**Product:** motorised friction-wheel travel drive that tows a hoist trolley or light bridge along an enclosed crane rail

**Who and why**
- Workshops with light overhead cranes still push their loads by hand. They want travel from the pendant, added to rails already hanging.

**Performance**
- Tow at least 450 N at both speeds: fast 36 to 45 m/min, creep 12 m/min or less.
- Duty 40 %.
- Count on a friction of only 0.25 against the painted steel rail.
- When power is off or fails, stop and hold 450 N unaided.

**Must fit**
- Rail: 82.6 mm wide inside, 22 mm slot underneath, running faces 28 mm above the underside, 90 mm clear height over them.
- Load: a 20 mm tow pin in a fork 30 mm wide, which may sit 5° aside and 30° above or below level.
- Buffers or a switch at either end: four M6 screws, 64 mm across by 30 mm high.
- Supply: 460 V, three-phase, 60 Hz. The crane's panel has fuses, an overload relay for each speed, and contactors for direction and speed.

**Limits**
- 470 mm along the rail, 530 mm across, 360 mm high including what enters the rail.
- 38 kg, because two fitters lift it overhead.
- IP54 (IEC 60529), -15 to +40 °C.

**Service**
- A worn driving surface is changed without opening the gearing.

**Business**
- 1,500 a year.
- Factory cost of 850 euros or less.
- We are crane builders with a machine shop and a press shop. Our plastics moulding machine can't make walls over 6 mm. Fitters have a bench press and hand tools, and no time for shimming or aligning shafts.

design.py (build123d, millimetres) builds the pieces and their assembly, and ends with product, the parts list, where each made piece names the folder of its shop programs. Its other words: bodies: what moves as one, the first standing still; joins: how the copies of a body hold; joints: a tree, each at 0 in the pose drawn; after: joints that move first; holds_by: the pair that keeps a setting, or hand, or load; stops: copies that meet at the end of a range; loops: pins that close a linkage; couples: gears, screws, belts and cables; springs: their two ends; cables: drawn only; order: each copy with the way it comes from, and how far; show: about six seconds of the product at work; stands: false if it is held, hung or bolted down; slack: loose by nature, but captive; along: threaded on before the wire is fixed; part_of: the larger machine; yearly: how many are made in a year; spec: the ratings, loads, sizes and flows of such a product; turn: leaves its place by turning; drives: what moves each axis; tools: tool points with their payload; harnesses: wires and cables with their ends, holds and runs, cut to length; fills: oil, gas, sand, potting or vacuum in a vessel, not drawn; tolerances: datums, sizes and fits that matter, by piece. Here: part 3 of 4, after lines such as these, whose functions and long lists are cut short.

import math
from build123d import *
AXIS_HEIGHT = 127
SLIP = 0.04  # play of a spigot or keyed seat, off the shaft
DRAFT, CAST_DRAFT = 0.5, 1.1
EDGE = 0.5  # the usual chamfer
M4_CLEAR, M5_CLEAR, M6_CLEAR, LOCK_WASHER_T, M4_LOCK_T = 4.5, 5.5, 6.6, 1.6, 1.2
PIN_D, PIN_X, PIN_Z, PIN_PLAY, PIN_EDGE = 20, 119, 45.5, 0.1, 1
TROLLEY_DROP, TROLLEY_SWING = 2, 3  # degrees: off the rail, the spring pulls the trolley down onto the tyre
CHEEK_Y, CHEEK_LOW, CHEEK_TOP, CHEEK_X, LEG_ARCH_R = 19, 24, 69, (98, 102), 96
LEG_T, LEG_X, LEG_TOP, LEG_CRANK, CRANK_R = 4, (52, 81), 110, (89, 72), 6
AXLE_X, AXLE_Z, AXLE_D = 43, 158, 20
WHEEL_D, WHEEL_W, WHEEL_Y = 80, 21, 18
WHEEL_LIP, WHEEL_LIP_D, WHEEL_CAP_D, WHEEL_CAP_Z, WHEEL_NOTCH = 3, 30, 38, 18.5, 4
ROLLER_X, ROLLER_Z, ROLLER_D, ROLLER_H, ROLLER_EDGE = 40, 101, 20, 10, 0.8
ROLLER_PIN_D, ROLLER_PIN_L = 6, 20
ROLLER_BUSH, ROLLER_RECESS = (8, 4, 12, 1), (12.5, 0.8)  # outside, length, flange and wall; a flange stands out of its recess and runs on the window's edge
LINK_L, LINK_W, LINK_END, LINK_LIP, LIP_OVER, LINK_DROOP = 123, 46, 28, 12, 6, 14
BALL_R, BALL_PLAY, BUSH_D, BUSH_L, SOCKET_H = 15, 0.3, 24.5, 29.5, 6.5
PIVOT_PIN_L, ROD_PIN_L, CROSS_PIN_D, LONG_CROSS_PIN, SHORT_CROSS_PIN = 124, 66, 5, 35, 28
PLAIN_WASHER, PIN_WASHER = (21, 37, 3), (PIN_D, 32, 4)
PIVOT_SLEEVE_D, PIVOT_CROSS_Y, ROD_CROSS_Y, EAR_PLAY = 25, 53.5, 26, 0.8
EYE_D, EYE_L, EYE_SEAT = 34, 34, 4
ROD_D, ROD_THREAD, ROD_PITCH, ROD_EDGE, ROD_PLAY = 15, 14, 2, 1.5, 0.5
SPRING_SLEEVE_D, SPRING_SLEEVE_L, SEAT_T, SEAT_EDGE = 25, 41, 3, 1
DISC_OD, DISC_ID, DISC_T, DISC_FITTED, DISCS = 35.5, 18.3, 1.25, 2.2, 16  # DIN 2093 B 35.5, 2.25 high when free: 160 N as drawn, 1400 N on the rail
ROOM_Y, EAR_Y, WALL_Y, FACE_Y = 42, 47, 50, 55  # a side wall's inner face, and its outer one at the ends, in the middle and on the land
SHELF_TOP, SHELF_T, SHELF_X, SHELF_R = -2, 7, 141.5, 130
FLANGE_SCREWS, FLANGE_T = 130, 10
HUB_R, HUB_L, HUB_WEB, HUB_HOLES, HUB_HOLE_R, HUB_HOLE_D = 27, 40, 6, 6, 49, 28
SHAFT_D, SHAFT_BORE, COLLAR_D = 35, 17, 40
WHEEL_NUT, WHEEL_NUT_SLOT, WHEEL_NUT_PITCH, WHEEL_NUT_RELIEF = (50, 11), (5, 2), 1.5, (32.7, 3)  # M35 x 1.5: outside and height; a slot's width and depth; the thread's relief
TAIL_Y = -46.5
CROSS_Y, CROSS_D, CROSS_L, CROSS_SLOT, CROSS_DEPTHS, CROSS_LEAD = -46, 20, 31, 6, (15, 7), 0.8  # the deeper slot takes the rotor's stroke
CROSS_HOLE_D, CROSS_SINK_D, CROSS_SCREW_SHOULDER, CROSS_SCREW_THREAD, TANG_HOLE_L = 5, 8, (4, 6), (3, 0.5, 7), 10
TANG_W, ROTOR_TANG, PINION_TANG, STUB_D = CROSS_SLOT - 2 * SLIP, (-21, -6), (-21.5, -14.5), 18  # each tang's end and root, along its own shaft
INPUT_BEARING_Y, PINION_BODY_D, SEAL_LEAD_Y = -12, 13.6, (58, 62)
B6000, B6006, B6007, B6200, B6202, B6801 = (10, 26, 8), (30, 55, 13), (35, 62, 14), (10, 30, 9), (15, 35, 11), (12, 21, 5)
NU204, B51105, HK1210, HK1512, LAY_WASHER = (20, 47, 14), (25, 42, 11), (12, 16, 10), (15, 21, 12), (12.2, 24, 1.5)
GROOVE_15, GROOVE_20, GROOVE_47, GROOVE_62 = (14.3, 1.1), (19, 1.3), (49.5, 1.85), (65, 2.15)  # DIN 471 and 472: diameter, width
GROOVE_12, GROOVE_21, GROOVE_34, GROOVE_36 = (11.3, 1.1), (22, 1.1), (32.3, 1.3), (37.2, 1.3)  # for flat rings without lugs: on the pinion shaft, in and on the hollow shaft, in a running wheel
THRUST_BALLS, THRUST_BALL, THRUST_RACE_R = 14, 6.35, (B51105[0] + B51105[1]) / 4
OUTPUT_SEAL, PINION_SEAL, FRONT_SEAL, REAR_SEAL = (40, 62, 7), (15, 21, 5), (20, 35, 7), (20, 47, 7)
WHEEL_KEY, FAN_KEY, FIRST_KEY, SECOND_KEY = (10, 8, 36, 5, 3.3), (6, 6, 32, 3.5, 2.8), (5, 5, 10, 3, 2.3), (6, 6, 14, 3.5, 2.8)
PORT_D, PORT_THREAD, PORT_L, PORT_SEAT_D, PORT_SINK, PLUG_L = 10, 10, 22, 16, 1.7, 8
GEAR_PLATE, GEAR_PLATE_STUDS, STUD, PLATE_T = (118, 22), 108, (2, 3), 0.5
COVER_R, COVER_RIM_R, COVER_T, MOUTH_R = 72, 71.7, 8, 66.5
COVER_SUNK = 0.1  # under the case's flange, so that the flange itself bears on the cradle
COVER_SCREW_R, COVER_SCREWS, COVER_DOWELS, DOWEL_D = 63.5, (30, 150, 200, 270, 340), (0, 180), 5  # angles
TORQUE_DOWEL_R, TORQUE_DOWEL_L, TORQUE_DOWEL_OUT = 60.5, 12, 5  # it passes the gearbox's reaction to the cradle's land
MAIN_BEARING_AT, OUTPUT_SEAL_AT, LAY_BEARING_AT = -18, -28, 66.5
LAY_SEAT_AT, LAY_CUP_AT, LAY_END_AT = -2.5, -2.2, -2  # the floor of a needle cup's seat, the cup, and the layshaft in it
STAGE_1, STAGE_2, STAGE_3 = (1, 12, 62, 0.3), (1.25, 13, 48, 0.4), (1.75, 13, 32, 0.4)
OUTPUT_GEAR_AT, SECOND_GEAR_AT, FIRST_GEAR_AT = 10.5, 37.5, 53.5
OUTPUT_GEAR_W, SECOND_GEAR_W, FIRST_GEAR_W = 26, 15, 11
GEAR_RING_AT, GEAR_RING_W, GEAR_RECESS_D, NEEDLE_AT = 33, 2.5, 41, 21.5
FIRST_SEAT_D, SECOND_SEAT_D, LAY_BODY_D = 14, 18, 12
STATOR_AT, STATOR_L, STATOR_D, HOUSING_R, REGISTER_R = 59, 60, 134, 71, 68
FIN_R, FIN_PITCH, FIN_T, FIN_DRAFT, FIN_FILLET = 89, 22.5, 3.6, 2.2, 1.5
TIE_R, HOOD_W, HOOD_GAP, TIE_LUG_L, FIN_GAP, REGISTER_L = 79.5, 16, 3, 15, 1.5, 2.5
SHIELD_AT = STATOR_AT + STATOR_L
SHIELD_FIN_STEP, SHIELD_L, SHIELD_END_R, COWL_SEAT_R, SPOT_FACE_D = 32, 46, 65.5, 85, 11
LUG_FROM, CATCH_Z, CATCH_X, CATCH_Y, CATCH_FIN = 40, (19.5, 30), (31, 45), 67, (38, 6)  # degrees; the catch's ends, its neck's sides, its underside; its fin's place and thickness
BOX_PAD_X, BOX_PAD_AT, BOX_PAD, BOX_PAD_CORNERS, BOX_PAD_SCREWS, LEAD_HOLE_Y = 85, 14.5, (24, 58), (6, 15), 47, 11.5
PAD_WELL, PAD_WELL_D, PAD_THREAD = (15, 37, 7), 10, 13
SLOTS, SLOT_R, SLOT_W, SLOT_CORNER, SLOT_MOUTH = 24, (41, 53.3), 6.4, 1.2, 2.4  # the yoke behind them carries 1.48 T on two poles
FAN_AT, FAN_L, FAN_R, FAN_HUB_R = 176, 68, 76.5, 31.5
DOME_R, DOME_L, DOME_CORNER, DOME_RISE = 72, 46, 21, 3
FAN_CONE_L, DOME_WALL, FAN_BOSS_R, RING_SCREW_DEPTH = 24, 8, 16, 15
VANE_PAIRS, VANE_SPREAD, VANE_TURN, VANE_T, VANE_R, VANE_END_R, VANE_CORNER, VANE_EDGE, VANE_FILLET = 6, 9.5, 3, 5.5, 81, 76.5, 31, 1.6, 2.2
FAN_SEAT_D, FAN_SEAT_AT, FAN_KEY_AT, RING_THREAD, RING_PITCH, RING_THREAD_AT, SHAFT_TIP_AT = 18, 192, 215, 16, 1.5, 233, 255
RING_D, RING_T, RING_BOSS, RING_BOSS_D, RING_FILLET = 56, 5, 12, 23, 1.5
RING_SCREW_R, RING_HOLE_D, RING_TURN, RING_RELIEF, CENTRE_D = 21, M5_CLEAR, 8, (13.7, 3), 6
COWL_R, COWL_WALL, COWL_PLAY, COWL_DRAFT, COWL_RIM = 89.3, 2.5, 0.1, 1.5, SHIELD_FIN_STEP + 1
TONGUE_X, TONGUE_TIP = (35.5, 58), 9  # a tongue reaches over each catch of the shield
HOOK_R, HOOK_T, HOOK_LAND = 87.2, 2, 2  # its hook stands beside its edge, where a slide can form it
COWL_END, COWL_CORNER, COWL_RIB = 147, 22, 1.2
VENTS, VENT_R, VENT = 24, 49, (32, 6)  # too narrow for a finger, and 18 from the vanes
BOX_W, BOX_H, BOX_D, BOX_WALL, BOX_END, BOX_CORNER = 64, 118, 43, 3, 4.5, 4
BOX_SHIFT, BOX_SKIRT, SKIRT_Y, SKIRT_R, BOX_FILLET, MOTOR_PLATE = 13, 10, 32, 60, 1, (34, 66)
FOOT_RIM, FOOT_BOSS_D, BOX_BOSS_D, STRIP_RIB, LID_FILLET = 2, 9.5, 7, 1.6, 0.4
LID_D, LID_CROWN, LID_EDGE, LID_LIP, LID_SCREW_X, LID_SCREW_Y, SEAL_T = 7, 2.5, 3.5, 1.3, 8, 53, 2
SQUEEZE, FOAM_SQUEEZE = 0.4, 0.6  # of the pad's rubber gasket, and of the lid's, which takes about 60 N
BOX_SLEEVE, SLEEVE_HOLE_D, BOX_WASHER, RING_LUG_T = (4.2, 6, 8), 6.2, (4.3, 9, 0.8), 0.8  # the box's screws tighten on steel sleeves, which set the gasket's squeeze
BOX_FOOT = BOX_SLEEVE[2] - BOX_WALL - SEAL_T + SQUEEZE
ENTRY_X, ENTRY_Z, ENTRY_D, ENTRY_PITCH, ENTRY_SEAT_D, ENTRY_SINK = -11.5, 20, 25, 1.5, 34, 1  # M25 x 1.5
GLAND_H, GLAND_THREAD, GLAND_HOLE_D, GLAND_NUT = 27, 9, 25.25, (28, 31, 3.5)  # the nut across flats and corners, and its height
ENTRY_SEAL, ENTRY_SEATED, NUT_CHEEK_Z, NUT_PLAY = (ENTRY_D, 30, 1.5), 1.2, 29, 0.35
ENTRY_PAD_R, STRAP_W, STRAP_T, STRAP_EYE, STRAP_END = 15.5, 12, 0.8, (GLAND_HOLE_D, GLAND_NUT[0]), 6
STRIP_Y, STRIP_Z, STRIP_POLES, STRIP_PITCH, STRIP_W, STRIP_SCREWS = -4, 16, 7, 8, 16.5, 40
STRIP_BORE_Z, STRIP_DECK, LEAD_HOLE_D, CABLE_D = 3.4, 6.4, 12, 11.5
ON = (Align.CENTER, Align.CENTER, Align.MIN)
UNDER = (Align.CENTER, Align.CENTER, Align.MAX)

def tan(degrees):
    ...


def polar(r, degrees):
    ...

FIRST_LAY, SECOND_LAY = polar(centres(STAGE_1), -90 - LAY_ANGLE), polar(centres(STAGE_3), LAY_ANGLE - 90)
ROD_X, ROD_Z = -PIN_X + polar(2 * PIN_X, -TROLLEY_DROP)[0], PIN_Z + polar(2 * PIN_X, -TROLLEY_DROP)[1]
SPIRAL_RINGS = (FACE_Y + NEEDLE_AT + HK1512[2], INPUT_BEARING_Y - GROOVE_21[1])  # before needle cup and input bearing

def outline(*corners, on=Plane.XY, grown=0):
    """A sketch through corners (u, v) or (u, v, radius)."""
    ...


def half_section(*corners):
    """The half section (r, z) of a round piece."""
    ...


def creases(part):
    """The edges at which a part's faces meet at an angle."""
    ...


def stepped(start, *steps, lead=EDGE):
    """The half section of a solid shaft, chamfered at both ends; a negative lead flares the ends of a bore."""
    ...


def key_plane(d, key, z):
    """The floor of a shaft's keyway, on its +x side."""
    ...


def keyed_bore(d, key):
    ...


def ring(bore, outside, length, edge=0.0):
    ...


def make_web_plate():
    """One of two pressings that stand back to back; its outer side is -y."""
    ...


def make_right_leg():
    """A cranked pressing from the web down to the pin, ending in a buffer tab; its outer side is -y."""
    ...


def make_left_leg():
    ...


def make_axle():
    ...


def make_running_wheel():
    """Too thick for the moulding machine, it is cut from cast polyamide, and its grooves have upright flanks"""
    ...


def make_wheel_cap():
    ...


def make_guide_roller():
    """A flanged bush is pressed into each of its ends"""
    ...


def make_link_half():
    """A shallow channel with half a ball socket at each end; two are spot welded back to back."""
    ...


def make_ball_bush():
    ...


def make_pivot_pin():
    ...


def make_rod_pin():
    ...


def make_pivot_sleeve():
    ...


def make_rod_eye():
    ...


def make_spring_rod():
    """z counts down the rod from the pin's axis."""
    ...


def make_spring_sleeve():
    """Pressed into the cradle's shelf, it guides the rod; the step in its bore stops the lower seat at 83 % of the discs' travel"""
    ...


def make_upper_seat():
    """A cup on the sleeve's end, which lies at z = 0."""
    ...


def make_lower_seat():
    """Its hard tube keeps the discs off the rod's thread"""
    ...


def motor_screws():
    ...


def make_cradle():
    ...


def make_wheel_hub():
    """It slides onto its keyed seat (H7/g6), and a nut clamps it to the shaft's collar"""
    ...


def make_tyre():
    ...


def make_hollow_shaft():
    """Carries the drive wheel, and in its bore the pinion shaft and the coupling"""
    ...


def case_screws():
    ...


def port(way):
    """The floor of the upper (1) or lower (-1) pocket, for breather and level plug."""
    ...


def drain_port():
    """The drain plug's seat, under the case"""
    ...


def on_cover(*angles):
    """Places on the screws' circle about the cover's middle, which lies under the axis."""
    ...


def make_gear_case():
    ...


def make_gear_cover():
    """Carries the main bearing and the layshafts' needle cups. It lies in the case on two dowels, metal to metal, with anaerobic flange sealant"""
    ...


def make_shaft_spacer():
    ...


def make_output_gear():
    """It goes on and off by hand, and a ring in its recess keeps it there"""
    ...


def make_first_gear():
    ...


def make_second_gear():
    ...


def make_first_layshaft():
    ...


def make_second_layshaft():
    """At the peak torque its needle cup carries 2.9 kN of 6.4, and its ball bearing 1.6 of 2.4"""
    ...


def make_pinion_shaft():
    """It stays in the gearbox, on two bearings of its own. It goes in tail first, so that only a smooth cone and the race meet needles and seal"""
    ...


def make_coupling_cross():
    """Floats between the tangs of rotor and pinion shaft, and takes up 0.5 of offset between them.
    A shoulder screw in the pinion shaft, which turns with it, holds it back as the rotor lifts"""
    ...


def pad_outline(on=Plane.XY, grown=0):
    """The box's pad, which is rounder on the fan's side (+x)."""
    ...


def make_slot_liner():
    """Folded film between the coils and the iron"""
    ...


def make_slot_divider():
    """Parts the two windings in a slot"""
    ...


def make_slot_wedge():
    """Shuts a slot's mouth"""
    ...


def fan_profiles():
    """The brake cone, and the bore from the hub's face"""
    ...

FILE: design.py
def fan_body(stock=0.0):
    """The fan's solid dome with its vanes; stock lengthens its rim and its boss."""
    foot, top = -4, FAN_L + 4
    with BuildPart() as fan:
        revolve(half_section((0, foot), (FAN_R + 0.3, foot), (DOME_R, DOME_L, DOME_CORNER), (FAN_HUB_R + 1, DOME_L + DOME_RISE, 5), (FAN_HUB_R - 0.3, top), (0, top)), Axis.Z)
        with BuildPart(mode=Mode.PRIVATE) as vane:
            extrude(half_section((FAN_HUB_R - 6, foot), (VANE_R, foot), (VANE_END_R, FAN_L - 1.5, VANE_CORNER), (FAN_HUB_R - 6, FAN_L - 2.3)), amount=VANE_T / 2 + 1.1, both=True)
            draft(vane.faces().filter_by(Plane.XZ), Plane.XY.offset(foot), CAST_DRAFT)
            fillet([e for e in vane.edges() if abs(e.center().Y) > 1 and e.center().X > FAN_HUB_R and e.center().Z > 0], VANE_EDGE)
        with PolarLocations(0, VANE_PAIRS, VANE_TURN):
            with Locations(Rot(0, 0, -VANE_SPREAD), Rot(0, 0, VANE_SPREAD)):
                add(vane.part)
        fillet([e for e in fan.edges(Select.NEW) if e.center().Z > 0], VANE_FILLET)
        with Locations((0, 0, FAN_L / 2)):
            Box(3 * FAN_R, 3 * FAN_R, FAN_L + 2 * stock, mode=Mode.INTERSECT)
    return fan.part


def fan_hollow():
    """The cast room behind the brake cone, as far as the hub's face"""
    (_, (throat, deep)), ((_, hub), *_) = fan_profiles()
    return [(throat - 1, deep), (throat - 1.6, DOME_L - DOME_WALL + 1, 8), (FAN_BOSS_R + 1, DOME_L - DOME_WALL + 2, 5), (FAN_BOSS_R, hub)]


def make_flywheel_fan():
    cone, bore = fan_profiles()
    with BuildPart() as fan:
        add(fan_body())
        revolve(half_section((0, 0), *cone, *fan_hollow(), *bore, (0, FAN_L)), Axis.Z, mode=Mode.SUBTRACT)
        extrude(keyed_bore(FAN_SEAT_D, FAN_KEY), amount=FAN_L, mode=Mode.SUBTRACT)
        with Locations((0, 0, FAN_L)):
            with PolarLocations(RING_SCREW_R, 4, RING_TURN):
                Hole(2.5, RING_SCREW_DEPTH)  # M5
    return fan.part


def make_adjusting_ring():
    """Screwed on the shaft, M16 x 1.5, it sets the stroke; its four screws lock it to the flywheel."""
    with BuildPart() as nut:
        revolve(stepped(0, (RING_D, RING_T), (RING_BOSS_D, RING_BOSS)), Axis.Z)
        fillet(nut.edges().sort_by_distance((RING_BOSS_D / 2, 1, RING_T))[0], RING_FILLET)
        Hole(RING_THREAD / 2)
        with PolarLocations(RING_SCREW_R, 4, RING_TURN):
            Hole(RING_HOLE_D / 2)
    return nut.part


def cowl_form(skin):
    """What lies within the cowl's inner face (skin 0) or its outer one (COWL_WALL). A flat on either side lies on the fin behind the pad, and passes under the terminal box"""
    end = COWL_END - COWL_WALL + skin
    r, flat, lean = COWL_R + skin, COWL_SEAT_R + COWL_PLAY + skin, (end - COWL_RIM) * tan(COWL_DRAFT)
    with BuildPart() as form:
        revolve(half_section((0, COWL_RIM), (r, COWL_RIM), (r - lean, end, COWL_CORNER - COWL_WALL + skin), (0, end)), Axis.Z)
        extrude(half_section((flat, COWL_RIM), (flat - lean, end), (lean - flat, end), (-flat, COWL_RIM)), amount=r + 1, both=True, mode=Mode.INTERSECT)
    return form.part


def cowl_tongue():
    """Its hook rides up a ramp of 15 degrees, and a screwdriver under its tip frees it."""
    (near, far), catch, outer = TONGUE_X, CATCH_Z[0], COWL_R + COWL_WALL
    blade = [(COWL_R, COWL_RIM), (outer, COWL_RIM), (outer - EDGE / 2, TONGUE_TIP), (COWL_R + EDGE / 2, TONGUE_TIP)]
    with BuildPart() as tongue:
        revolve(half_section(*blade), Axis.Z, 90)
        extrude(half_section((near, COWL_RIM), (near, TONGUE_TIP), (far - EDGE, TONGUE_TIP), (far, COWL_RIM)), amount=outer, both=True, mode=Mode.INTERSECT)
        with BuildPart():
            revolve(half_section(*blade, (HOOK_R, catch - HOOK_LAND), (HOOK_R, COWL_RIM)), Axis.Z, 90)
            extrude(half_section((near, catch), (near, TONGUE_TIP), (near - HOOK_T + EDGE / 2, TONGUE_TIP), (near - HOOK_T, catch)), amount=outer, both=True, mode=Mode.INTERSECT)
    return tongue.part


def cowl_rib(x, r, thick):
    """It runs under the top from the rim to the end, and reaches in to a radius"""
    with BuildPart() as rib:
        for z in (COWL_RIM, COWL_END):
            grown = (z - COWL_RIM) * tan(DRAFT)
            with BuildSketch(Plane((x, math.sqrt(r**2 - x**2) - grown, z))):
                Rectangle(thick + 2 * grown, COWL_CORNER, align=(Align.CENTER, Align.MIN))
        loft(ruled=True)
    return rib.part


def make_fan_cowl():
    """Guards the flywheel, and turns its air along the fins."""
    seats = [cowl_rib(k * FIN_PITCH, COWL_SEAT_R + 2 * COWL_PLAY, COWL_RIB) for k in (-1, 0, 1)]  # they lie on the shield's fins, and stop at their steps
    backs = [cowl_rib(side * (TONGUE_X[0] - HOOK_T / 2), HOOK_R - EDGE, HOOK_T + 2 * COWL_PLAY) for side in (-1, 1)]  # behind the hooks
    with BuildPart() as cowl:
        with PolarLocations(0, 2):
            add([*seats, *backs])
        add(cowl_form(COWL_WALL / 2), mode=Mode.INTERSECT)
        with BuildPart():
            add(cowl_form(COWL_WALL))
            add(cowl_form(0), mode=Mode.SUBTRACT)
        with BuildPart():
            add(cowl_tongue())
            mirror(about=Plane.YZ)
            mirror(about=Plane.XZ)
        with BuildSketch(Plane.XY.offset(COWL_END)):
            with PolarLocations(VENT_R, VENTS):
                SlotOverall(*VENT)
        extrude(amount=-COWL_WALL, taper=COWL_DRAFT, mode=Mode.SUBTRACT)
    return cowl.part


# ---------------------------------------------------------------- terminal box


def entry(side):
    """The sunk seat of the upper (1) or lower (-1) cable entry."""
    return Plane((ENTRY_X, side * (BOX_H / 2 - ENTRY_SINK), ENTRY_Z), x_dir=(1, 0, 0), z_dir=(0, side, 0))


def entry_back():
    """The drafted inner face of the lower entry"""
    return Plane(entry(-1).offset(ENTRY_SINK - BOX_END).location * Rot(DRAFT, 0, 0))


def box_room():
    """The room in the box, with two bosses for the lid's screws; the end walls are thicker about the entries"""
    with BuildPart() as room:
        with BuildSketch(Plane.XY.offset(BOX_D)) as mouth:
            RectangleRounded(BOX_W - 2 * BOX_WALL, BOX_H - 2 * BOX_WALL, 2)
            with Locations((LID_SCREW_X, -LID_SCREW_Y - EDGE), (LID_SCREW_X, LID_SCREW_Y + EDGE)):
                SlotCenterToCenter(2 * EDGE, BOX_BOSS_D, rotation=90, mode=Mode.SUBTRACT)
            fillet([v for v in mouth.vertices() if abs(v.X - LID_SCREW_X) < BOX_BOSS_D and abs(v.Y) > BOX_H / 2 - BOX_WALL - 0.1], 1.5)
        extrude(amount=BOX_WALL - BOX_D, taper=DRAFT)
        with Locations((-STRIP_SCREWS / 2, STRIP_Y, STRIP_Z), (STRIP_SCREWS / 2, STRIP_Y, STRIP_Z)):  # bosses for the strip
            Cone(2.6, 2.4, STRIP_Z - BOX_WALL, align=UNDER, mode=Mode.SUBTRACT)
        with BuildSketch(Plane((0, STRIP_Y, STRIP_Z))):  # a rib bears the screwdriver's push
            Rectangle(STRIP_SCREWS, STRIP_RIB)
        extrude(amount=BOX_WALL - STRIP_Z, taper=-DRAFT, mode=Mode.SUBTRACT)
        fillet([e for e in creases(room.part).filter_by_position(Axis.Z, BOX_WALL + 1, STRIP_Z - 1) if abs(e.center().Y - STRIP_Y) < STRIP_RIB], BOX_FILLET + EDGE)
        fillet(room.edges().group_by(Axis.Z)[0], BOX_FILLET)
        with BuildPart(mode=Mode.SUBTRACT):
            boss, r = LID_SCREW_X - ENTRY_X, ENTRY_PAD_R
            extrude(outline((boss, -ENTRY_Z), (boss - 1, r, r), (EDGE - r, r, r - 2), (-r, -ENTRY_Z), on=entry_back()), amount=BOX_WALL, taper=-50)
            mirror(about=Plane.XZ)
        # two cheeks hold the gland's nut by its flats, so that it is drawn up from outside
        with BuildSketch(Plane((ENTRY_X, entry_back().origin.Y, NUT_CHEEK_Z))):
            Rectangle(2 * (LID_SCREW_X - ENTRY_X), 2 * (STRAP_T + GLAND_NUT[2]))
            Rectangle(GLAND_NUT[0] + 2 * NUT_PLAY, GLAND_NUT[0], mode=Mode.SUBTRACT)
        extrude(amount=-NUT_CHEEK_Z, taper=-DRAFT, mode=Mode.SUBTRACT)
    return room.part


def box_shell():
    """The terminal box without its cable entries."""
    with BuildPart() as box:
        with BuildSketch(Plane.XY.offset(BOX_D)):
            RectangleRounded(BOX_W, BOX_H, BOX_CORNER)
        extrude(amount=-BOX_D - BOX_SKIRT, taper=DRAFT)
        with BuildSketch():
            RectangleRounded(BOX_W - 2 * BOX_WALL, BOX_H - 2 * BOX_WALL, 2)
        extrude(amount=-BOX_SKIRT - 1, taper=-1, mode=Mode.SUBTRACT)
        fillet(box.edges().filter_by(Plane.XY).filter_by_position(Axis.Z, -0.1, 0.1), BOX_FILLET)
        side = [(SKIRT_Y, -0.2, SKIRT_R), (BOX_H / 2 - 1, -BOX_SKIRT - 1)]  # the skirt follows the motor's round
        extrude(outline(*side, *[(-y, *z) for y, *z in side[::-1]], on=Plane.YZ), amount=BOX_W, both=True, mode=Mode.SUBTRACT)
        # a foot holds the floor clear of the fins: a rim with two bosses
        sole = Plane((-BOX_SHIFT, 0, -BOX_FOOT))
        with BuildPart():
            extrude(pad_outline(sole), amount=BOX_FOOT, taper=-1)
            with BuildSketch(sole):
                add(pad_outline(grown=-FOOT_RIM))
                with GridLocations(0, BOX_PAD_SCREWS + BOX_BOSS_D, 1, 2):
                    SlotCenterToCenter(BOX_BOSS_D, FOOT_BOSS_D, rotation=90, mode=Mode.SUBTRACT)
                offset(amount=-1.5)
                offset(amount=1.5)
            extrude(amount=BOX_FOOT, taper=1, mode=Mode.SUBTRACT)
        fillet([e for e in box.edges(Select.LAST) if abs(e.center().Z) < 0.1], BOX_FILLET)
        add(box_room(), mode=Mode.SUBTRACT)
        # the bosses are cored from below
        with Locations((-STRIP_SCREWS / 2, STRIP_Y), (STRIP_SCREWS / 2, STRIP_Y)):
            Cone(1.1, 0.9, STRIP_Z - 9, align=ON, mode=Mode.SUBTRACT)
            with Locations((0, 0, STRIP_Z)):
                Hole(0.85, 7.5)
        with Locations((LID_SCREW_X, -LID_SCREW_Y), (LID_SCREW_X, LID_SCREW_Y)):
            Cone(2, 1.6, BOX_D - 16, align=ON, mode=Mode.SUBTRACT)
            with Locations((0, 0, BOX_D)):
                Cone(1.3, 1.45, 14, align=UNDER, mode=Mode.SUBTRACT)
        with Locations(entry(1), entry(-1)):
            Cone(ENTRY_SEAT_D / 2 - ENTRY_SINK / 2, ENTRY_SEAT_D / 2 + ENTRY_SINK, ENTRY_SINK, align=ON, mode=Mode.SUBTRACT)
        with Locations(sole):  # holes for screws and leads
            with GridLocations(0, BOX_PAD_SCREWS, 1, 2):
                Cylinder(SLEEVE_HOLE_D / 2, BOX_FOOT + BOX_WALL, align=ON, mode=Mode.SUBTRACT)
            with Locations((0, LEAD_HOLE_Y)):
                Cylinder(LEAD_HOLE_D / 2, BOX_FOOT + BOX_WALL, align=ON, mode=Mode.SUBTRACT)
    return box.part


def make_terminal_box():
    with BuildPart() as box:
        add(box_shell())
        for side, d in ((1, ENTRY_D), (-1, GLAND_HOLE_D)):  # tapped for the plug, plain for the gland
            with Locations(entry(side)):
                Cylinder(d / 2, BOX_END + 1, align=UNDER, mode=Mode.SUBTRACT)
    return box.part


def lid_vault(wall):
    """What lies under the lid's crown, or under its inner face."""
    r = BOX_H**2 / (8 * LID_CROWN)
    with BuildPart() as vault:
        with BuildSketch(Plane.YZ):
            with Locations((0, LID_D + LID_CROWN - r)):
                Circle(r - wall)
        extrude(amount=BOX_W, both=True)
    return vault.part


def make_terminal_lid():
    top = LID_D + LID_CROWN
    with BuildPart() as lid:
        with BuildSketch():
            RectangleRounded(BOX_W + 1, BOX_H + 1, BOX_CORNER + 0.5)
        extrude(amount=top + 1, taper=1)
        add(lid_vault(0), mode=Mode.INTERSECT)
        fillet(lid.faces().sort_by(Axis.Z)[-1].edges(), LID_EDGE)
        with BuildPart(mode=Mode.SUBTRACT) as hollow:
            extrude(lid_opening(), amount=top, taper=1)
            add(lid_vault(BOX_WALL), mode=Mode.INTERSECT)
            fillet(hollow.faces().sort_by(Axis.Z)[-1].edges(), BOX_FILLET)
        with BuildSketch():  # a lip hides the gasket
            RectangleRounded(BOX_W + 1 - 2 * LID_LIP, BOX_H + 1 - 2 * LID_LIP, BOX_CORNER - 1)
        extrude(amount=SEAL_T - FOAM_SQUEEZE, taper=1, mode=Mode.SUBTRACT)
        fillet(lid.faces().filter_by(Plane.XY).sort_by(Axis.Z)[1].outer_wire().edges(), LID_FILLET)
        with Locations((LID_SCREW_X, -LID_SCREW_Y, top), (LID_SCREW_X, LID_SCREW_Y, top)):
            CounterBoreHole(1.9, 3.7, LID_CROWN + BOX_WALL)
        fillet([seat.outer_wire().edge() for seat in lid.faces().filter_by(Plane.XY).group_by(Axis.Z)[-1]], LID_FILLET)
    return lid.part

def lid_opening():
    with BuildSketch() as opening:
        RectangleRounded(BOX_W - 2 * BOX_WALL, BOX_H - 2 * BOX_WALL, 2)
        with Locations((LID_SCREW_X, -LID_SCREW_Y - 5), (LID_SCREW_X, LID_SCREW_Y + 5)):
            SlotCenterToCenter(10, 11, rotation=90, mode=Mode.SUBTRACT)
        fillet([v for v in opening.vertices() if abs(v.X - LID_SCREW_X) < 6 and abs(v.Y) > LID_SCREW_Y + 1], 2)
    return opening.sketch


def make_lid_gasket():
    with BuildPart() as gasket:
        with BuildSketch():
            RectangleRounded(BOX_W + 0.8 - 2 * LID_LIP, BOX_H + 0.8 - 2 * LID_LIP, BOX_CORNER - 1)
            add(lid_opening(), mode=Mode.SUBTRACT)
            with Locations((LID_SCREW_X, -LID_SCREW_Y), (LID_SCREW_X, LID_SCREW_Y)):
                Circle(1.9, mode=Mode.SUBTRACT)
        extrude(amount=SEAL_T)
    return gasket.part


def make_pad_gasket():
    with BuildPart() as gasket:
        with BuildSketch():
            add(pad_outline())
            RectangleRounded(*PAD_WELL, mode=Mode.SUBTRACT)
            with GridLocations(0, BOX_PAD_SCREWS, 1, 2):
                Circle(BOX_SLEEVE[1] / 2, mode=Mode.SUBTRACT)
        extrude(amount=SEAL_T)
    return gasket.part


def make_earth_strap():
    """Drawn in the box's frame, it earths the metal gland through the lower screw and its sleeve"""
    eye, screw, lean = entry_back().origin.Y, -BOX_PAD_SCREWS / 2, tan(DRAFT)
    outer, inner = ([(screw + STRAP_END, BOX_WALL + t), (eye + t + (ENTRY_Z - BOX_WALL - t) * lean, BOX_WALL + t, 2 * STRAP_T - t), (eye + t, ENTRY_Z)] for t in (0, STRAP_T))
    with BuildPart() as strap:
        extrude(outline(*outer, *inner[::-1], on=Plane.YZ.offset(ENTRY_X)), amount=STRAP_W / 2, both=True)
        fillet(strap.edges().filter_by(Axis.Z).group_by(Axis.Y)[-1], 2)
        with Locations(entry_back()):
            Cylinder(STRAP_EYE[1] / 2, STRAP_T, align=UNDER)
            Hole(STRAP_EYE[0] / 2, 2 * STRAP_T)
        with Locations((-BOX_SHIFT, screw)):
            Hole(M4_CLEAR / 2)
    return strap.part


def make_motor_plate():
    with BuildPart() as plate:
        with BuildSketch():
            RectangleRounded(*MOTOR_PLATE, 1.5)
        extrude(amount=PLATE_T)
    return plate.part


# ---------------------------------------------------------------- bought parts


def make_cap_screw(d, length):
    """ISO 4762"""
    head, key = {5: (8.5, 4), 6: (10, 5)}[d]
    with BuildPart() as screw:
        revolve(stepped(-length, (d, 0), (head, d)), Axis.Z)
        with BuildSketch(Plane.XY.offset(d)):
            RegularPolygon(key / 2, 6, major_radius=False)
        extrude(amount=-0.55 * d, mode=Mode.SUBTRACT)
    return screw.part


def make_countersunk_screw():
    """ISO 10642 M5 x 16"""
    with BuildPart() as screw:
        revolve(half_section((0, -16), (2, -16), (2.5, -15.5), (2.5, -3.1), (5.6, 0), (0, 0)), Axis.Z)
        with BuildSketch():
            RegularPolygon(1.5, 6, major_radius=False)
        extrude(amount=-2.2, mode=Mode.SUBTRACT)
    return screw.part


def make_pan_screw(d, length, head, high, point=0.5):
    with BuildPart() as screw:
        revolve(half_section((0, -length), (max(d / 2 - point, 0.1 * d), -length), (d / 2, point - length), (d / 2, 0), (head / 2, 0), (head / 2, high, 0.55 * high), (0, high)), Axis.Z)
        with BuildSketch(Plane.XY.offset(high)):
            Rectangle(0.5 * head, 0.12 * head)
            Rectangle(0.12 * head, 0.5 * head)
        extrude(amount=-0.55 * high, mode=Mode.SUBTRACT)
    return screw.part


def make_lock_nut():
    """ISO 7040 M14"""
    bore, flats, corners, collar, hexagon, high = ROD_THREAD / 2, 10.5, 12.2, 9.85, 12.8, 17
    with BuildPart() as nut:
        revolve(half_section((bore, 0), (flats, 0), (corners, 1.3), (corners, hexagon - 1.3), (flats, hexagon), (collar, hexagon), (collar, high, 1.5), (bore, high)), Axis.Z)
        with BuildSketch():
            RegularPolygon(flats, 6, major_radius=False)
        extrude(amount=high, mode=Mode.INTERSECT)
    return nut.part


def make_wheel_nut():
    """A slotted nut with a polyamide ring, GUK M35 x 1.5"""
    (outside, high), (wide, deep) = WHEEL_NUT, WHEEL_NUT_SLOT
    r = outside / 2
    with BuildPart() as nut:
        revolve(half_section((SHAFT_D / 2, 0), (r - 1, 0), (r, 1), (r, 0.7 * high), (r - deep - EDGE, 0.7 * high), (r - deep - EDGE, high, 1.5), (SHAFT_D / 2, high)), Axis.Z)
        with PolarLocations(r, 4):
            Box(2 * deep, wide, high, align=ON, mode=Mode.SUBTRACT)
    return nut.part


def make_shoulder_screw():
    """4 x 6, M3; its shoulder stands on z = 0."""
    (shoulder, high), (d, _, length) = CROSS_SCREW_SHOULDER, CROSS_SCREW_THREAD
    with BuildPart() as screw:
        revolve(stepped(-length, (d, -1.5), (2.2, 0), (shoulder, high), (7, high + 3), lead=0.3), Axis.Z)
        with BuildSketch(Plane.XY.offset(high + 3)):
            RegularPolygon(1, 6, major_radius=False)
        extrude(amount=-1.5, mode=Mode.SUBTRACT)
    return screw.part


def make_dowel(d, length):
    with BuildPart() as pin:
        revolve(stepped(0, (d, length), lead=0.1 * d), Axis.Z)
    return pin.part


def make_spring_pin(length):
    """ISO 8752"""
    with BuildPart() as pin:
        with Locations((0, 0, -length / 2)):
            Cylinder(CROSS_PIN_D / 2, length)
            chamfer(pin.edges().filter_by(GeomType.CIRCLE), 1, 0.5)
            Cylinder(CROSS_PIN_D / 2 - 1, length, mode=Mode.SUBTRACT)
        with Locations((0, -CROSS_PIN_D / 2, -length / 2)):
            Box(0.6, CROSS_PIN_D, length, mode=Mode.SUBTRACT)
    return pin.part


def make_drive_stud():
    """ISO 8746, 2 x 3"""
    with BuildPart() as stud:
        revolve(half_section((0, -3), (0.75, -3), (1, -2.5), (1, 0), (1.8, 0), (1.8, 1.3, 1.2), (0, 1.3)), Axis.Z)
    return stud.part


def make_lock_washer(d):
    """DIN 7980, pressed flat."""
    outside, thick = {4: (7, M4_LOCK_T), 5: (8.8, LOCK_WASHER_T), 6: (9.9, LOCK_WASHER_T)}[d]
    with BuildPart() as washer:
        add(ring(d + 0.1, outside, thick))
        with Locations(Location((outside / 2, 0, thick / 2), (30, 0, 0))):
            Box(d, 0.3, d, mode=Mode.SUBTRACT)
    return washer.part


def make_key(key):
    with BuildPart() as part:
        with BuildSketch():
            SlotOverall(key[2], key[0])
        extrude(amount=key[1])
        chamfer(part.edges().group_by(Axis.Z)[0] + part.edges().group_by(Axis.Z)[-1], 0.3)
    return part.part


def make_shaft_circlip(groove, thick, lug, back, hole, gap):
    """DIN 471"""
    inner, across = groove / 2, gap / 2 + hole
    with BuildPart() as clip:
        with BuildSketch():
            with Locations((0, 0.2 * back)):
                Circle(inner + 0.8 * back)
            with Locations((-across, -0.6 * inner), (across, -0.6 * inner)):
                Rectangle(2 * hole, inner + lug, align=(Align.CENTER, Align.MAX))
            Circle(inner + lug, mode=Mode.INTERSECT)
            Circle(inner, mode=Mode.SUBTRACT)
            Rectangle(gap, inner + 2 * lug, align=(Align.CENTER, Align.MAX), mode=Mode.SUBTRACT)
            down = math.sqrt((inner + lug - hole) ** 2 - across**2)
            with Locations((-across, -down), (across, -down)):
                Circle(hole / 2, mode=Mode.SUBTRACT)
        extrude(amount=thick)
    return clip.part


def make_bore_circlip(groove, thick, lug, back, hole, gap):
    """DIN 472"""
    outer = groove / 2
    reach, across = outer - lug + hole, gap / 2 + hole
    turn = math.asin(across / reach)
    with BuildPart() as clip:
        with BuildSketch():
            Circle(outer + back)
            with Locations((0, -0.2 * back)):
                Circle(outer - 0.8 * back, mode=Mode.SUBTRACT)
            with Locations(Rot(0, 0, math.degrees(turn))):
                with Locations((-gap / 4, -outer)):
                    Rectangle(2 * hole + gap / 2, 2 * lug)
            mirror(about=Plane.YZ)
            Circle(outer, mode=Mode.INTERSECT)
            Rectangle(gap, 2 * outer, align=(Align.CENTER, Align.MAX), mode=Mode.SUBTRACT)
            with Locations(*[(side * across, -reach * math.cos(turn)) for side in (-1, 1)]):
                Circle(hole / 2, mode=Mode.SUBTRACT)
        extrude(amount=thick)
    return clip.part


def make_flat_ring(groove, wide, gap):
    """A single turn of flat wire; groove gives its outside diameter, and the width that it lies in."""
    outside, width = groove
    with BuildPart() as clip:
        add(ring(outside - 2 * wide, outside, width - 0.1))
        Box(gap, outside, width, align=(Align.CENTER, Align.MAX, Align.MIN), mode=Mode.SUBTRACT)
    return clip.part


def make_roller_bush():
    """Rolled from steel strip that is lined with bronze and PTFE; its flange lies on z = 0."""
    (outside, length, flange, wall), bore = ROLLER_BUSH, (ROLLER_PIN_D + SLIP) / 2
    with BuildPart() as bush:
        revolve(half_section((bore, wall - length), (outside / 2 - 0.2, wall - length), (outside / 2, wall - length + 0.6), (outside / 2, 0), (flange / 2, 0), (flange / 2, wall),
                             (bore, wall, 0.9 * wall)), Axis.Z)
    return bush.part


def make_inner_ring(bearing):
    bore, outside, width = bearing
    return ring(bore, bore + 0.32 * (outside - bore), width)


def make_outer_ring(bearing):
    """A ball bearing's outer ring, in one with its balls, cage and any seals"""
    bore, outside, width = bearing
    inner, land = (bore + 0.32 * (outside - bore)) / 2 + 0.05, outside / 2 - 0.12 * (outside - bore)
    with BuildPart() as part:
        revolve(half_section((inner, 0.3), (land, 0.3), (land, 0), (outside / 2, 0), (outside / 2, width), (land, width), (land, width - 0.3), (inner, width - 0.3)), Axis.Z)
    return part.part


def make_roller_inner_ring():
    return ring(NU204[0], 26.5, NU204[2], 0.5)


def make_roller_outer_ring():
    """NU204, with its rollers and cage."""
    with BuildPart() as part:
        add(ring(38.5, NU204[1], NU204[2], 0.5))
        with Locations((0, 0, 1.5)):
            add(ring(32, 35, NU204[2] - 3))
        with Locations((0, 0, NU204[2] / 2)):
            with PolarLocations(17.02, 11):
                Cylinder(3.75, 9)
    return part.part


def make_thrust_washer(bore, outside):
    """A grooved washer of the 51105."""
    high = B51105[2]
    with BuildPart() as washer:
        add(ring(bore, outside, (high - 0.55 * THRUST_BALL) / 2))
        fillet(washer.edges().filter_by(GeomType.CIRCLE).group_by(Axis.Z)[0], 0.6)
        with Locations((0, 0, high / 2 + 0.02 * THRUST_BALL - 0.02)):
            Torus(THRUST_RACE_R, 0.52 * THRUST_BALL, mode=Mode.SUBTRACT)
    return washer.part


def make_thrust_balls():
    with BuildPart() as balls:
        Cylinder(THRUST_RACE_R + 0.58 * THRUST_BALL, 0.35 * THRUST_BALL)
        Hole(THRUST_RACE_R - 0.58 * THRUST_BALL)
        with PolarLocations(THRUST_RACE_R, THRUST_BALLS):
            Sphere(THRUST_BALL / 2)
    return balls.part


def make_needle_cup(bearing, needle, needles):
    bore, outside, width = bearing
    lip, race = bore / 2 + 0.4, bore / 2 + needle
    with BuildPart() as cup:
        revolve(half_section((lip, 0), (outside / 2, 0, 0.8), (outside / 2, width, 0.8), (lip, width), (lip, width - 1), (race, width - 1), (race, 1), (lip, 1)), Axis.Z)
        with Locations((0, 0, width / 2)):
            with PolarLocations((bore + needle) / 2, needles):
                Cylinder(needle / 2 - 0.02, width - 2)
    return cup.part


def make_shaft_seal(seal):
    """The air side lies on z = 0."""
    r, h, w = seal[0] / 2, (seal[1] - seal[0]) / 2, seal[2]
    case = [(0.93, 0), (1, 0.1), (1, 0.9), (0.93, 1), (0.76, 1), (0.72, 0.95), (0.72, 0.28)]
    lip = [(0.3, 0.28), (0.25, 0.42), (0.3, 0.56), (0.3, 0.76), (0.36, 0.8), (0.36, 0.88), (0.3, 0.95), (0.23, 0.95), (0, 0.72), (0.205, 0.28), (0.22, 0)]
    with BuildPart() as part:
        revolve(half_section(*[(r + a * h, b * w) for a, b in case], *[(r + a * w, b * w) for a, b in lip]), Axis.Z)
    return part.part


def make_disc_springs():
    """Single discs face to face, as fitted; the end ones bear on their rims."""
    rim, hole = DISC_OD / 2, DISC_ID / 2
    with BuildPart() as column:
        with BuildSketch(Plane.XZ):
            for k in range(DISCS):
                a, b = (rim, hole) if k % 2 == 0 else (hole, rim)
                land, low, top = math.copysign(0.4, b - a), k * DISC_FITTED, (k + 1) * DISC_FITTED
                add(outline((a, low), (a + land, low), (b, top - DISC_T), (b, top), (b - land, top), (a, low + DISC_T)))
        revolve(axis=Axis.Z)
    return column.part


def make_breather():
    """Its hexagon stands on its head, where a socket reaches it down the case's pocket."""
    with BuildPart() as breather:
        revolve(half_section((1.5, -PLUG_L), (PORT_D / 2, -PLUG_L), (PORT_D / 2, 0), (7, 0), (7, 3), (5.5, 3), (5.5, 5.5), (7, 5.5), (7, 14, 1), (0, 14), (0, 11), (1.5, 11)), Axis.Z)
        with BuildSketch(Plane.XY.offset(14)):
            RegularPolygon(5, 6, major_radius=False)
        extrude(amount=5)
        with Locations((0, 0, 4.25)):
            Cylinder(0.75, 14, rotation=(0, 90, 0), mode=Mode.SUBTRACT)
    return breather.part


def make_screw_plug():
    """DIN 908 M10 x 1"""
    with BuildPart() as plug:
        revolve(stepped(-PLUG_L, (PORT_D, 0), (14, 3)), Axis.Z)
        with BuildSketch(Plane.XY.offset(3)):
            RegularPolygon(2.5, 6, major_radius=False)
        extrude(amount=-5, mode=Mode.SUBTRACT)
    return plug.part


def make_blanking_plug():
    with BuildPart() as plug:
        revolve(half_section((10, -8), (ENTRY_D / 2, -8), (ENTRY_D / 2, 0), (16, 0), (16, 3, 1), (13, 3), (12.5, 5, 1), (4, 5), (4, 4.5), (0, 4.5), (0, 1.5), (10, 1.5)), Axis.Z)
        with PolarLocations(18.2, 12):
            Cylinder(3, 4, align=ON, mode=Mode.SUBTRACT)
    return plug.part


def make_cable_gland():
    with BuildPart() as gland:
        revolve(half_section((8.9, -GLAND_THREAD), (ENTRY_D / 2, -GLAND_THREAD), (ENTRY_D / 2, 7.5), (13.9, 7.5), (13.9, GLAND_H, 4.5), (8.9, GLAND_H)), Axis.Z)
        for z, high in ((0, 6.5), (7.5, 10)):
            with BuildSketch(Plane.XY.offset(z)):
                RegularPolygon(14.5, 6, major_radius=False)
                Circle(8.9, mode=Mode.SUBTRACT)
            extrude(amount=high)
    return gland.part


def make_gland_nut():
    flats, corners, high = GLAND_NUT
    with BuildPart() as nut:
        with BuildSketch():
            RegularPolygon(flats / 2, 6, major_radius=False, rotation=30)
            Circle(corners / 2, mode=Mode.INTERSECT)
            Circle(ENTRY_D / 2, mode=Mode.SUBTRACT)
        extrude(amount=high)
    return nut.part


def make_terminal_strip():
    with BuildPart() as strip:
        Box(STRIP_POLES * STRIP_PITCH - 3, 5, 2.5, align=ON)
        with GridLocations(STRIP_PITCH, 0, STRIP_POLES, 1):
            Box(STRIP_PITCH - 1, STRIP_W, STRIP_DECK, align=ON)
        with GridLocations(STRIP_PITCH, 8.4, STRIP_POLES, 2):
            Cylinder(3, 13, align=ON)
            with Locations((0, 0, 11.5)):
                Cylinder(2.2, 2, align=ON, mode=Mode.SUBTRACT)
        with GridLocations(STRIP_PITCH, 0, STRIP_POLES, 1):
            with Locations((0, 0, STRIP_BORE_Z)):
                Cylinder(1.4, STRIP_W, rotation=(90, 0, 0), mode=Mode.SUBTRACT)
        with GridLocations(STRIP_PITCH, 0, STRIP_POLES - 1, 1):
            Hole(1.35)
    return strip.part


# ---------------------------------------------------------------- places

CENTRE = Pos(0, 0, AXIS_HEIGHT)
FRONT = Location(Plane((0, 0, 0), x_dir=(1, 0, 0), z_dir=(0, -1, 0)))  # z toward the motor, y up
BACK = Location(Plane((0, 0, 0), x_dir=(-1, 0, 0), z_dir=(0, 1, 0)))  # z toward the gearbox, y up
FLIP, HALF_TURN = Rot(180, 0, 0), Rot(0, 0, 180)
PIVOT = CENTRE * Pos(-PIN_X, 0, PIN_Z)
PIVOT_PIN = PIVOT * Pos(0, (PIN_WASHER[2] - PLAIN_WASHER[2]) / 2, 0)
TROLLEY = PIVOT * Rot(0, TROLLEY_DROP, 0) * Pos(PIN_X, 0, -PIN_Z)
LINK = PIVOT * Rot(0, 180 - LINK_DROOP, 0)
ROD, SLEEVE = CENTRE * Pos(ROD_X, 0, ROD_Z) * FLIP, CENTRE * Pos(PIN_X, 0, SHELF_TOP - SHELF_T) * FLIP
BOX = CENTRE * Location(Plane((BOX_WALL - BOX_SLEEVE[2] - BOX_PAD_X, -FACE_Y - SHIELD_AT - BOX_PAD_AT - BOX_SHIFT, 0), x_dir=(0, -1, 0), z_dir=(-1, 0, 0)))
STRIP, GLAND = BOX * Pos(0, STRIP_Y, STRIP_Z), BOX * Location(entry(-1).offset(ENTRY_SEATED))
PAD = BOX * Pos(-BOX_SHIFT, 0, BOX_WALL - BOX_SLEEVE[2])
WELL, PAD_HOLES = PAD * Pos(0, 0, -PAD_WELL_D), [PAD * Pos(0, y * BOX_PAD_SCREWS / 2) for y in (-1, 1)]
WHEELS = [TROLLEY * Pos(x, 0, AXLE_Z) * side * Pos(0, 0, WHEEL_Y) for x in (-AXLE_X, AXLE_X) for side in (FRONT, BACK)]
ROLLERS = [TROLLEY * Pos(x, 0, ROLLER_Z) for x in (-ROLLER_X, ROLLER_X)]
CORNERS = [Pos(*place) for place in motor_screws()]
TIES = [Pos(*polar(TIE_R, 45 + 90 * k)) for k in range(4)]
SLEEVE_AT = ROD_Z - SHELF_TOP + SHELF_T  # down the rod
DISCS_AT = SLEEVE_AT + SPRING_SLEEVE_L + SEAT_T
DISCS_END = DISCS_AT + DISCS * DISC_FITTED


def motor(station):
    return CENTRE * FRONT * Pos(0, 0, FACE_Y + station)


def gearbox(station, place=(0, 0), turn=0):
    return CENTRE * BACK * Pos(*place, FACE_Y + station) * Rot(0, 0, turn)


def meshed(stage, pinion, pinion_turn, wheel):
    """The turn at which a stage's wheel meshes with its pinion."""
    line = math.degrees(math.atan2(wheel[1] - pinion[1], wheel[0] - pinion[0]))
    return line + 180 + (line - pinion_turn) * stage[1] / stage[2] + 180 / stage[2]


PINION_TURN = 90  # its tang lies across the rotor's
FIRST_TURN = meshed(STAGE_1, (0, 0), PINION_TURN, FIRST_LAY)
SECOND_TURN = meshed(STAGE_2, FIRST_LAY, FIRST_TURN, SECOND_LAY)
OUTPUT_TURN = meshed(STAGE_3, SECOND_LAY, SECOND_TURN, (0, 0))


def first(station):
    return gearbox(station, FIRST_LAY, FIRST_TURN)


def second(station):
    return gearbox(station, SECOND_LAY, SECOND_TURN)


def output(station):
    return gearbox(station, turn=OUTPUT_TURN)


def at(place, x=0, y=0, z=0):
    return [round(v, 3) for v in (place * Pos(x, y, z)).position]


if __name__ == "__main__":
    web_plate, right_leg, left_leg, axle = make_web_plate(), make_right_leg(), make_left_leg(), make_axle()
    running_wheel, wheel_cap, guide_roller, link_half, ball_bush = make_running_wheel(), make_wheel_cap(), make_guide_roller(), make_link_half(), make_ball_bush()
    circlip_15, circlip_47 = make_shaft_circlip(GROOVE_15[0], 1, 3.6, 2.2, 1.7, 3.3), make_bore_circlip(GROOVE_47[0], 1.75, 6.4, 4.4, 2.5, 7.3)
    flange_screw, tie_screw, ring_screw, lock_washer = make_cap_screw(6, 25), make_cap_screw(6, 85), make_cap_screw(5, 16), make_lock_washer(6)
    flange_seats = [*[motor(FLANGE_T) * corner for corner in CORNERS], *[gearbox(FLANGE_T, place) for place in case_screws()]]
    ports = [gearbox(0) * Location(seat) for seat in (port(1), port(-1), drain_port())]
    slot_liner, slot_divider, slot_wedge = make_slot_liner(), make_slot_divider(), make_slot_wedge()
    slots, stator_faces = [motor(STATOR_AT + STATOR_L / 2) * Rot(0, 0, 360 * k / SLOTS) for k in range(SLOTS)], (motor(STATOR_AT) * FLIP, motor(SHIELD_AT))
    ring_seats = [motor(FAN_AT + FAN_L + RING_T) * Pos(*polar(RING_SCREW_R, RING_TURN + 90 * k)) for k in range(4)]
    box_seats, earth_seat = [hole * Pos(0, 0, BOX_SLEEVE[2] + t) for hole, t in zip(PAD_HOLES, (STRAP_T, BOX_WASHER[2]))], WELL * Pos(0, -LEAD_HOLE_Y, RING_LUG_T)
    assembly = Compound(children=[
        CENTRE * make_cradle(),  # Cradle-1
        *[TROLLEY * turn * web_plate for turn in (Pos(), HALF_TURN)],  # Web plate
        *[TROLLEY * turn * right_leg for turn in (Pos(), HALF_TURN)],  # Right leg
        *[TROLLEY * turn * left_leg for turn in (Pos(), HALF_TURN)],  # Left leg
        *[TROLLEY * Pos(x, 0, AXLE_Z) * FRONT * axle for x in (-AXLE_X, AXLE_X)],  # Axle
        *[place * guide_roller for place in ROLLERS],  # Guide roller
        *[place * end * Pos(0, 0, ROLLER_H / 2 - ROLLER_RECESS[1]) * make_roller_bush() for place in ROLLERS for end in (Pos(), FLIP)],  # Roller bush
        *[place * Pos(0, 0, -ROLLER_PIN_L / 2) * make_dowel(ROLLER_PIN_D, ROLLER_PIN_L) for place in ROLLERS],  # Roller pin
        *[place * running_wheel for place in WHEELS],  # Running wheel
        *[place * Pos(0, 0, WHEEL_CAP_Z) * wheel_cap for place in WHEELS],  # Wheel cap
        *[place * Pos(0, 0, WHEEL_LIP) * make_outer_ring(B6202) for place in WHEELS],  # Wheel bearing outer
        *[place * Pos(0, 0, WHEEL_LIP) * make_inner_ring(B6202) for place in WHEELS],  # Wheel bearing inner
        *[place * Pos(0, 0, WHEEL_LIP + B6202[2] + 0.05) * circlip_15 for place in WHEELS],  # Circlip 15
        *[place * Pos(0, 0, WHEEL_LIP + B6202[2] + 0.05) * make_flat_ring(GROOVE_36, 2.3, 9) for place in WHEELS],  # Snap ring
        *[LINK * Rot(turn, 0, 0) * link_half for turn in (90, -90)],  # Link half
        *[LINK * Pos(x, 0, 0) * FRONT * ball_bush for x in (0, LINK_L)],  # Ball bush
        PIVOT_PIN * FRONT * Rot(0, 0, 90) * make_pivot_pin(),  # Pivot pin-1
        *[PIVOT * side * Pos(0, 0, CHEEK_Y + LEG_T + EAR_PLAY / 2) * make_pivot_sleeve() for side in (FRONT, BACK)],  # Pivot sleeve
        PIVOT * FRONT * Pos(0, 0, EAR_Y) * ring(*PLAIN_WASHER),  # Plain washer-1
        *[PIVOT * side * Pos(0, 0, y) * ring(*PIN_WASHER) for side, y in ((BACK, EAR_Y), (FRONT, BUSH_L / 2), (BACK, BUSH_L / 2))],  # Pin washer
        *[PIVOT_PIN * Pos(0, y, LONG_CROSS_PIN / 2) * make_spring_pin(LONG_CROSS_PIN) for y in (-PIVOT_CROSS_Y, PIVOT_CROSS_Y)],  # Long spring pin
        ROD * FRONT * Rot(0, 0, 90) * make_rod_pin(),  # Rod pin-1
        *[ROD * Pos(0, y, SHORT_CROSS_PIN / 2) * make_spring_pin(SHORT_CROSS_PIN) for y in (ROD_CROSS_Y, -ROD_CROSS_Y)],  # Short spring pin
        ROD * FRONT * Rot(0, 0, 90) * Pos(0, 0, -EYE_L / 2) * make_rod_eye(),  # Rod eye-1
        ROD * make_spring_rod(),  # Spring rod-1
        SLEEVE * make_spring_sleeve(),  # Spring sleeve-1
        SLEEVE * Pos(0, 0, SPRING_SLEEVE_L) * make_upper_seat(),  # Upper seat-1
        ROD * Pos(0, 0, DISCS_AT) * make_disc_springs(),  # Disc springs-1
        ROD * Pos(0, 0, DISCS_END) * make_lower_seat(),  # Lower seat-1
        ROD * Pos(0, 0, DISCS_END + SEAT_T) * make_lock_nut(),  # Spring nut-1
        gearbox(-FACE_Y) * make_tyre(),  # Tyre-1
        output(-FACE_Y) * make_wheel_hub(),  # Wheel hub-1
        output(-FACE_Y) * make_hollow_shaft(),  # Hollow shaft-1
        output(-FACE_Y) * Location(key_plane(SHAFT_D, WHEEL_KEY, 0)) * make_key(WHEEL_KEY),  # Wheel key-1
        motor(HUB_L / 2 - FACE_Y) * make_wheel_nut(),  # Wheel nut-1
        gearbox(TAIL_Y - FACE_Y) * make_outer_ring(B6006),  # Tail bearing outer-1
        gearbox(TAIL_Y - FACE_Y) * make_inner_ring(B6006),  # Tail bearing inner-1
        gearbox(NEEDLE_AT - PINION_SEAL[2]) * make_shaft_seal(PINION_SEAL),  # Pinion seal-1
        gearbox(NEEDLE_AT) * make_needle_cup(HK1512, 2, 20),  # Needle bearing-1
        *[gearbox(y + 0.05 - FACE_Y) * make_flat_ring(GROOVE_21, 1.9, 4) for y in SPIRAL_RINGS],  # Spiral ring
        gearbox(-FACE_Y, turn=PINION_TURN) * make_pinion_shaft(),  # Pinion shaft-1
        gearbox(INPUT_BEARING_Y - FACE_Y) * make_outer_ring(B6801),  # Input bearing outer-1
        gearbox(INPUT_BEARING_Y - FACE_Y) * make_inner_ring(B6801),  # Input bearing inner-1
        gearbox(INPUT_BEARING_Y - GROOVE_12[1] + 0.05 - FACE_Y) * make_flat_ring((GROOVE_12[0] + 3, GROOVE_12[1]), 1.5, 2),  # Shaft ring-1
        gearbox(CROSS_Y - FACE_Y) * make_coupling_cross(),  # Coupling cross-1
        gearbox(PINION_TANG[0] - FACE_Y) * FLIP * make_shoulder_screw(),  # Cross screw-1
        gearbox(0) * make_gear_case(),  # Gear case-1
        gearbox(0) * make_gear_cover(),  # Gear cover-1
        *[gearbox(COVER_SUNK + 0.2, place) * FLIP * make_countersunk_screw() for place in on_cover(*COVER_SCREWS)],  # Cover screw
        *[gearbox(1, place) * make_dowel(DOWEL_D, 16) for place in on_cover(*COVER_DOWELS)],  # Cover dowel
        gearbox(-TORQUE_DOWEL_OUT, (0, TORQUE_DOWEL_R)) * make_dowel(DOWEL_D, TORQUE_DOWEL_L),  # Torque dowel-1
        gearbox(OUTPUT_SEAL_AT) * make_shaft_seal(OUTPUT_SEAL),  # Output seal-1
        gearbox(MAIN_BEARING_AT - 2.05) * make_bore_circlip(GROOVE_62[0], 2, 7.3, 5.5, 2.5, 8.1),  # Circlip 62-1
        gearbox(MAIN_BEARING_AT) * make_outer_ring(B6007),  # Main bearing outer-1
        gearbox(MAIN_BEARING_AT) * make_inner_ring(B6007),  # Main bearing inner-1
        gearbox(MAIN_BEARING_AT + B6007[2]) * make_shaft_spacer(),  # Shaft spacer-1
        output(OUTPUT_GEAR_AT) * make_output_gear(),  # Output gear-1
        output(GEAR_RING_AT + 0.05) * make_flat_ring((GROOVE_34[0] + 2 * GEAR_RING_W, GROOVE_34[1]), GEAR_RING_W, 3),  # Gear ring-1
        *[lay(LAY_CUP_AT) * make_needle_cup(HK1210, 1.5, 22) for lay in (first, second)],  # Layshaft needle bearing
        *[lay(COVER_T) * ring(*LAY_WASHER) for lay in (first, second)],  # Layshaft washer
        second(0) * make_second_layshaft(),  # Second layshaft-1
        second(SECOND_GEAR_AT) * make_second_gear(),  # Second gear-1
        second(SECOND_GEAR_AT) * Location(key_plane(SECOND_SEAT_D, SECOND_KEY, SECOND_GEAR_W / 2)) * make_key(SECOND_KEY),  # Second key-1
        second(LAY_BEARING_AT) * make_outer_ring(B6200),  # Second bearing outer-1
        second(LAY_BEARING_AT) * make_inner_ring(B6200),  # Second bearing inner-1
        first(0) * make_first_layshaft(),  # First layshaft-1
        first(FIRST_GEAR_AT) * make_first_gear(),  # First gear-1
        first(FIRST_GEAR_AT) * Location(key_plane(FIRST_SEAT_D, FIRST_KEY, FIRST_GEAR_W / 2)) * make_key(FIRST_KEY),  # First key-1
        first(LAY_BEARING_AT) * make_outer_ring(B6000),  # Layshaft bearing outer-1
        first(LAY_BEARING_AT) * make_inner_ring(B6000),  # Layshaft bearing inner-1
        *[place * ring(10.2, 14, 1) for place in ports],  # Sealing ring
        ports[0] * Pos(0, 0, 1) * make_breather(),  # Breather-1
        ports[1] * Pos(0, 0, 1) * make_screw_plug(),  # Level plug-1
        ports[2] * Pos(0, 0, 1) * make_screw_plug(),  # Drain plug-1
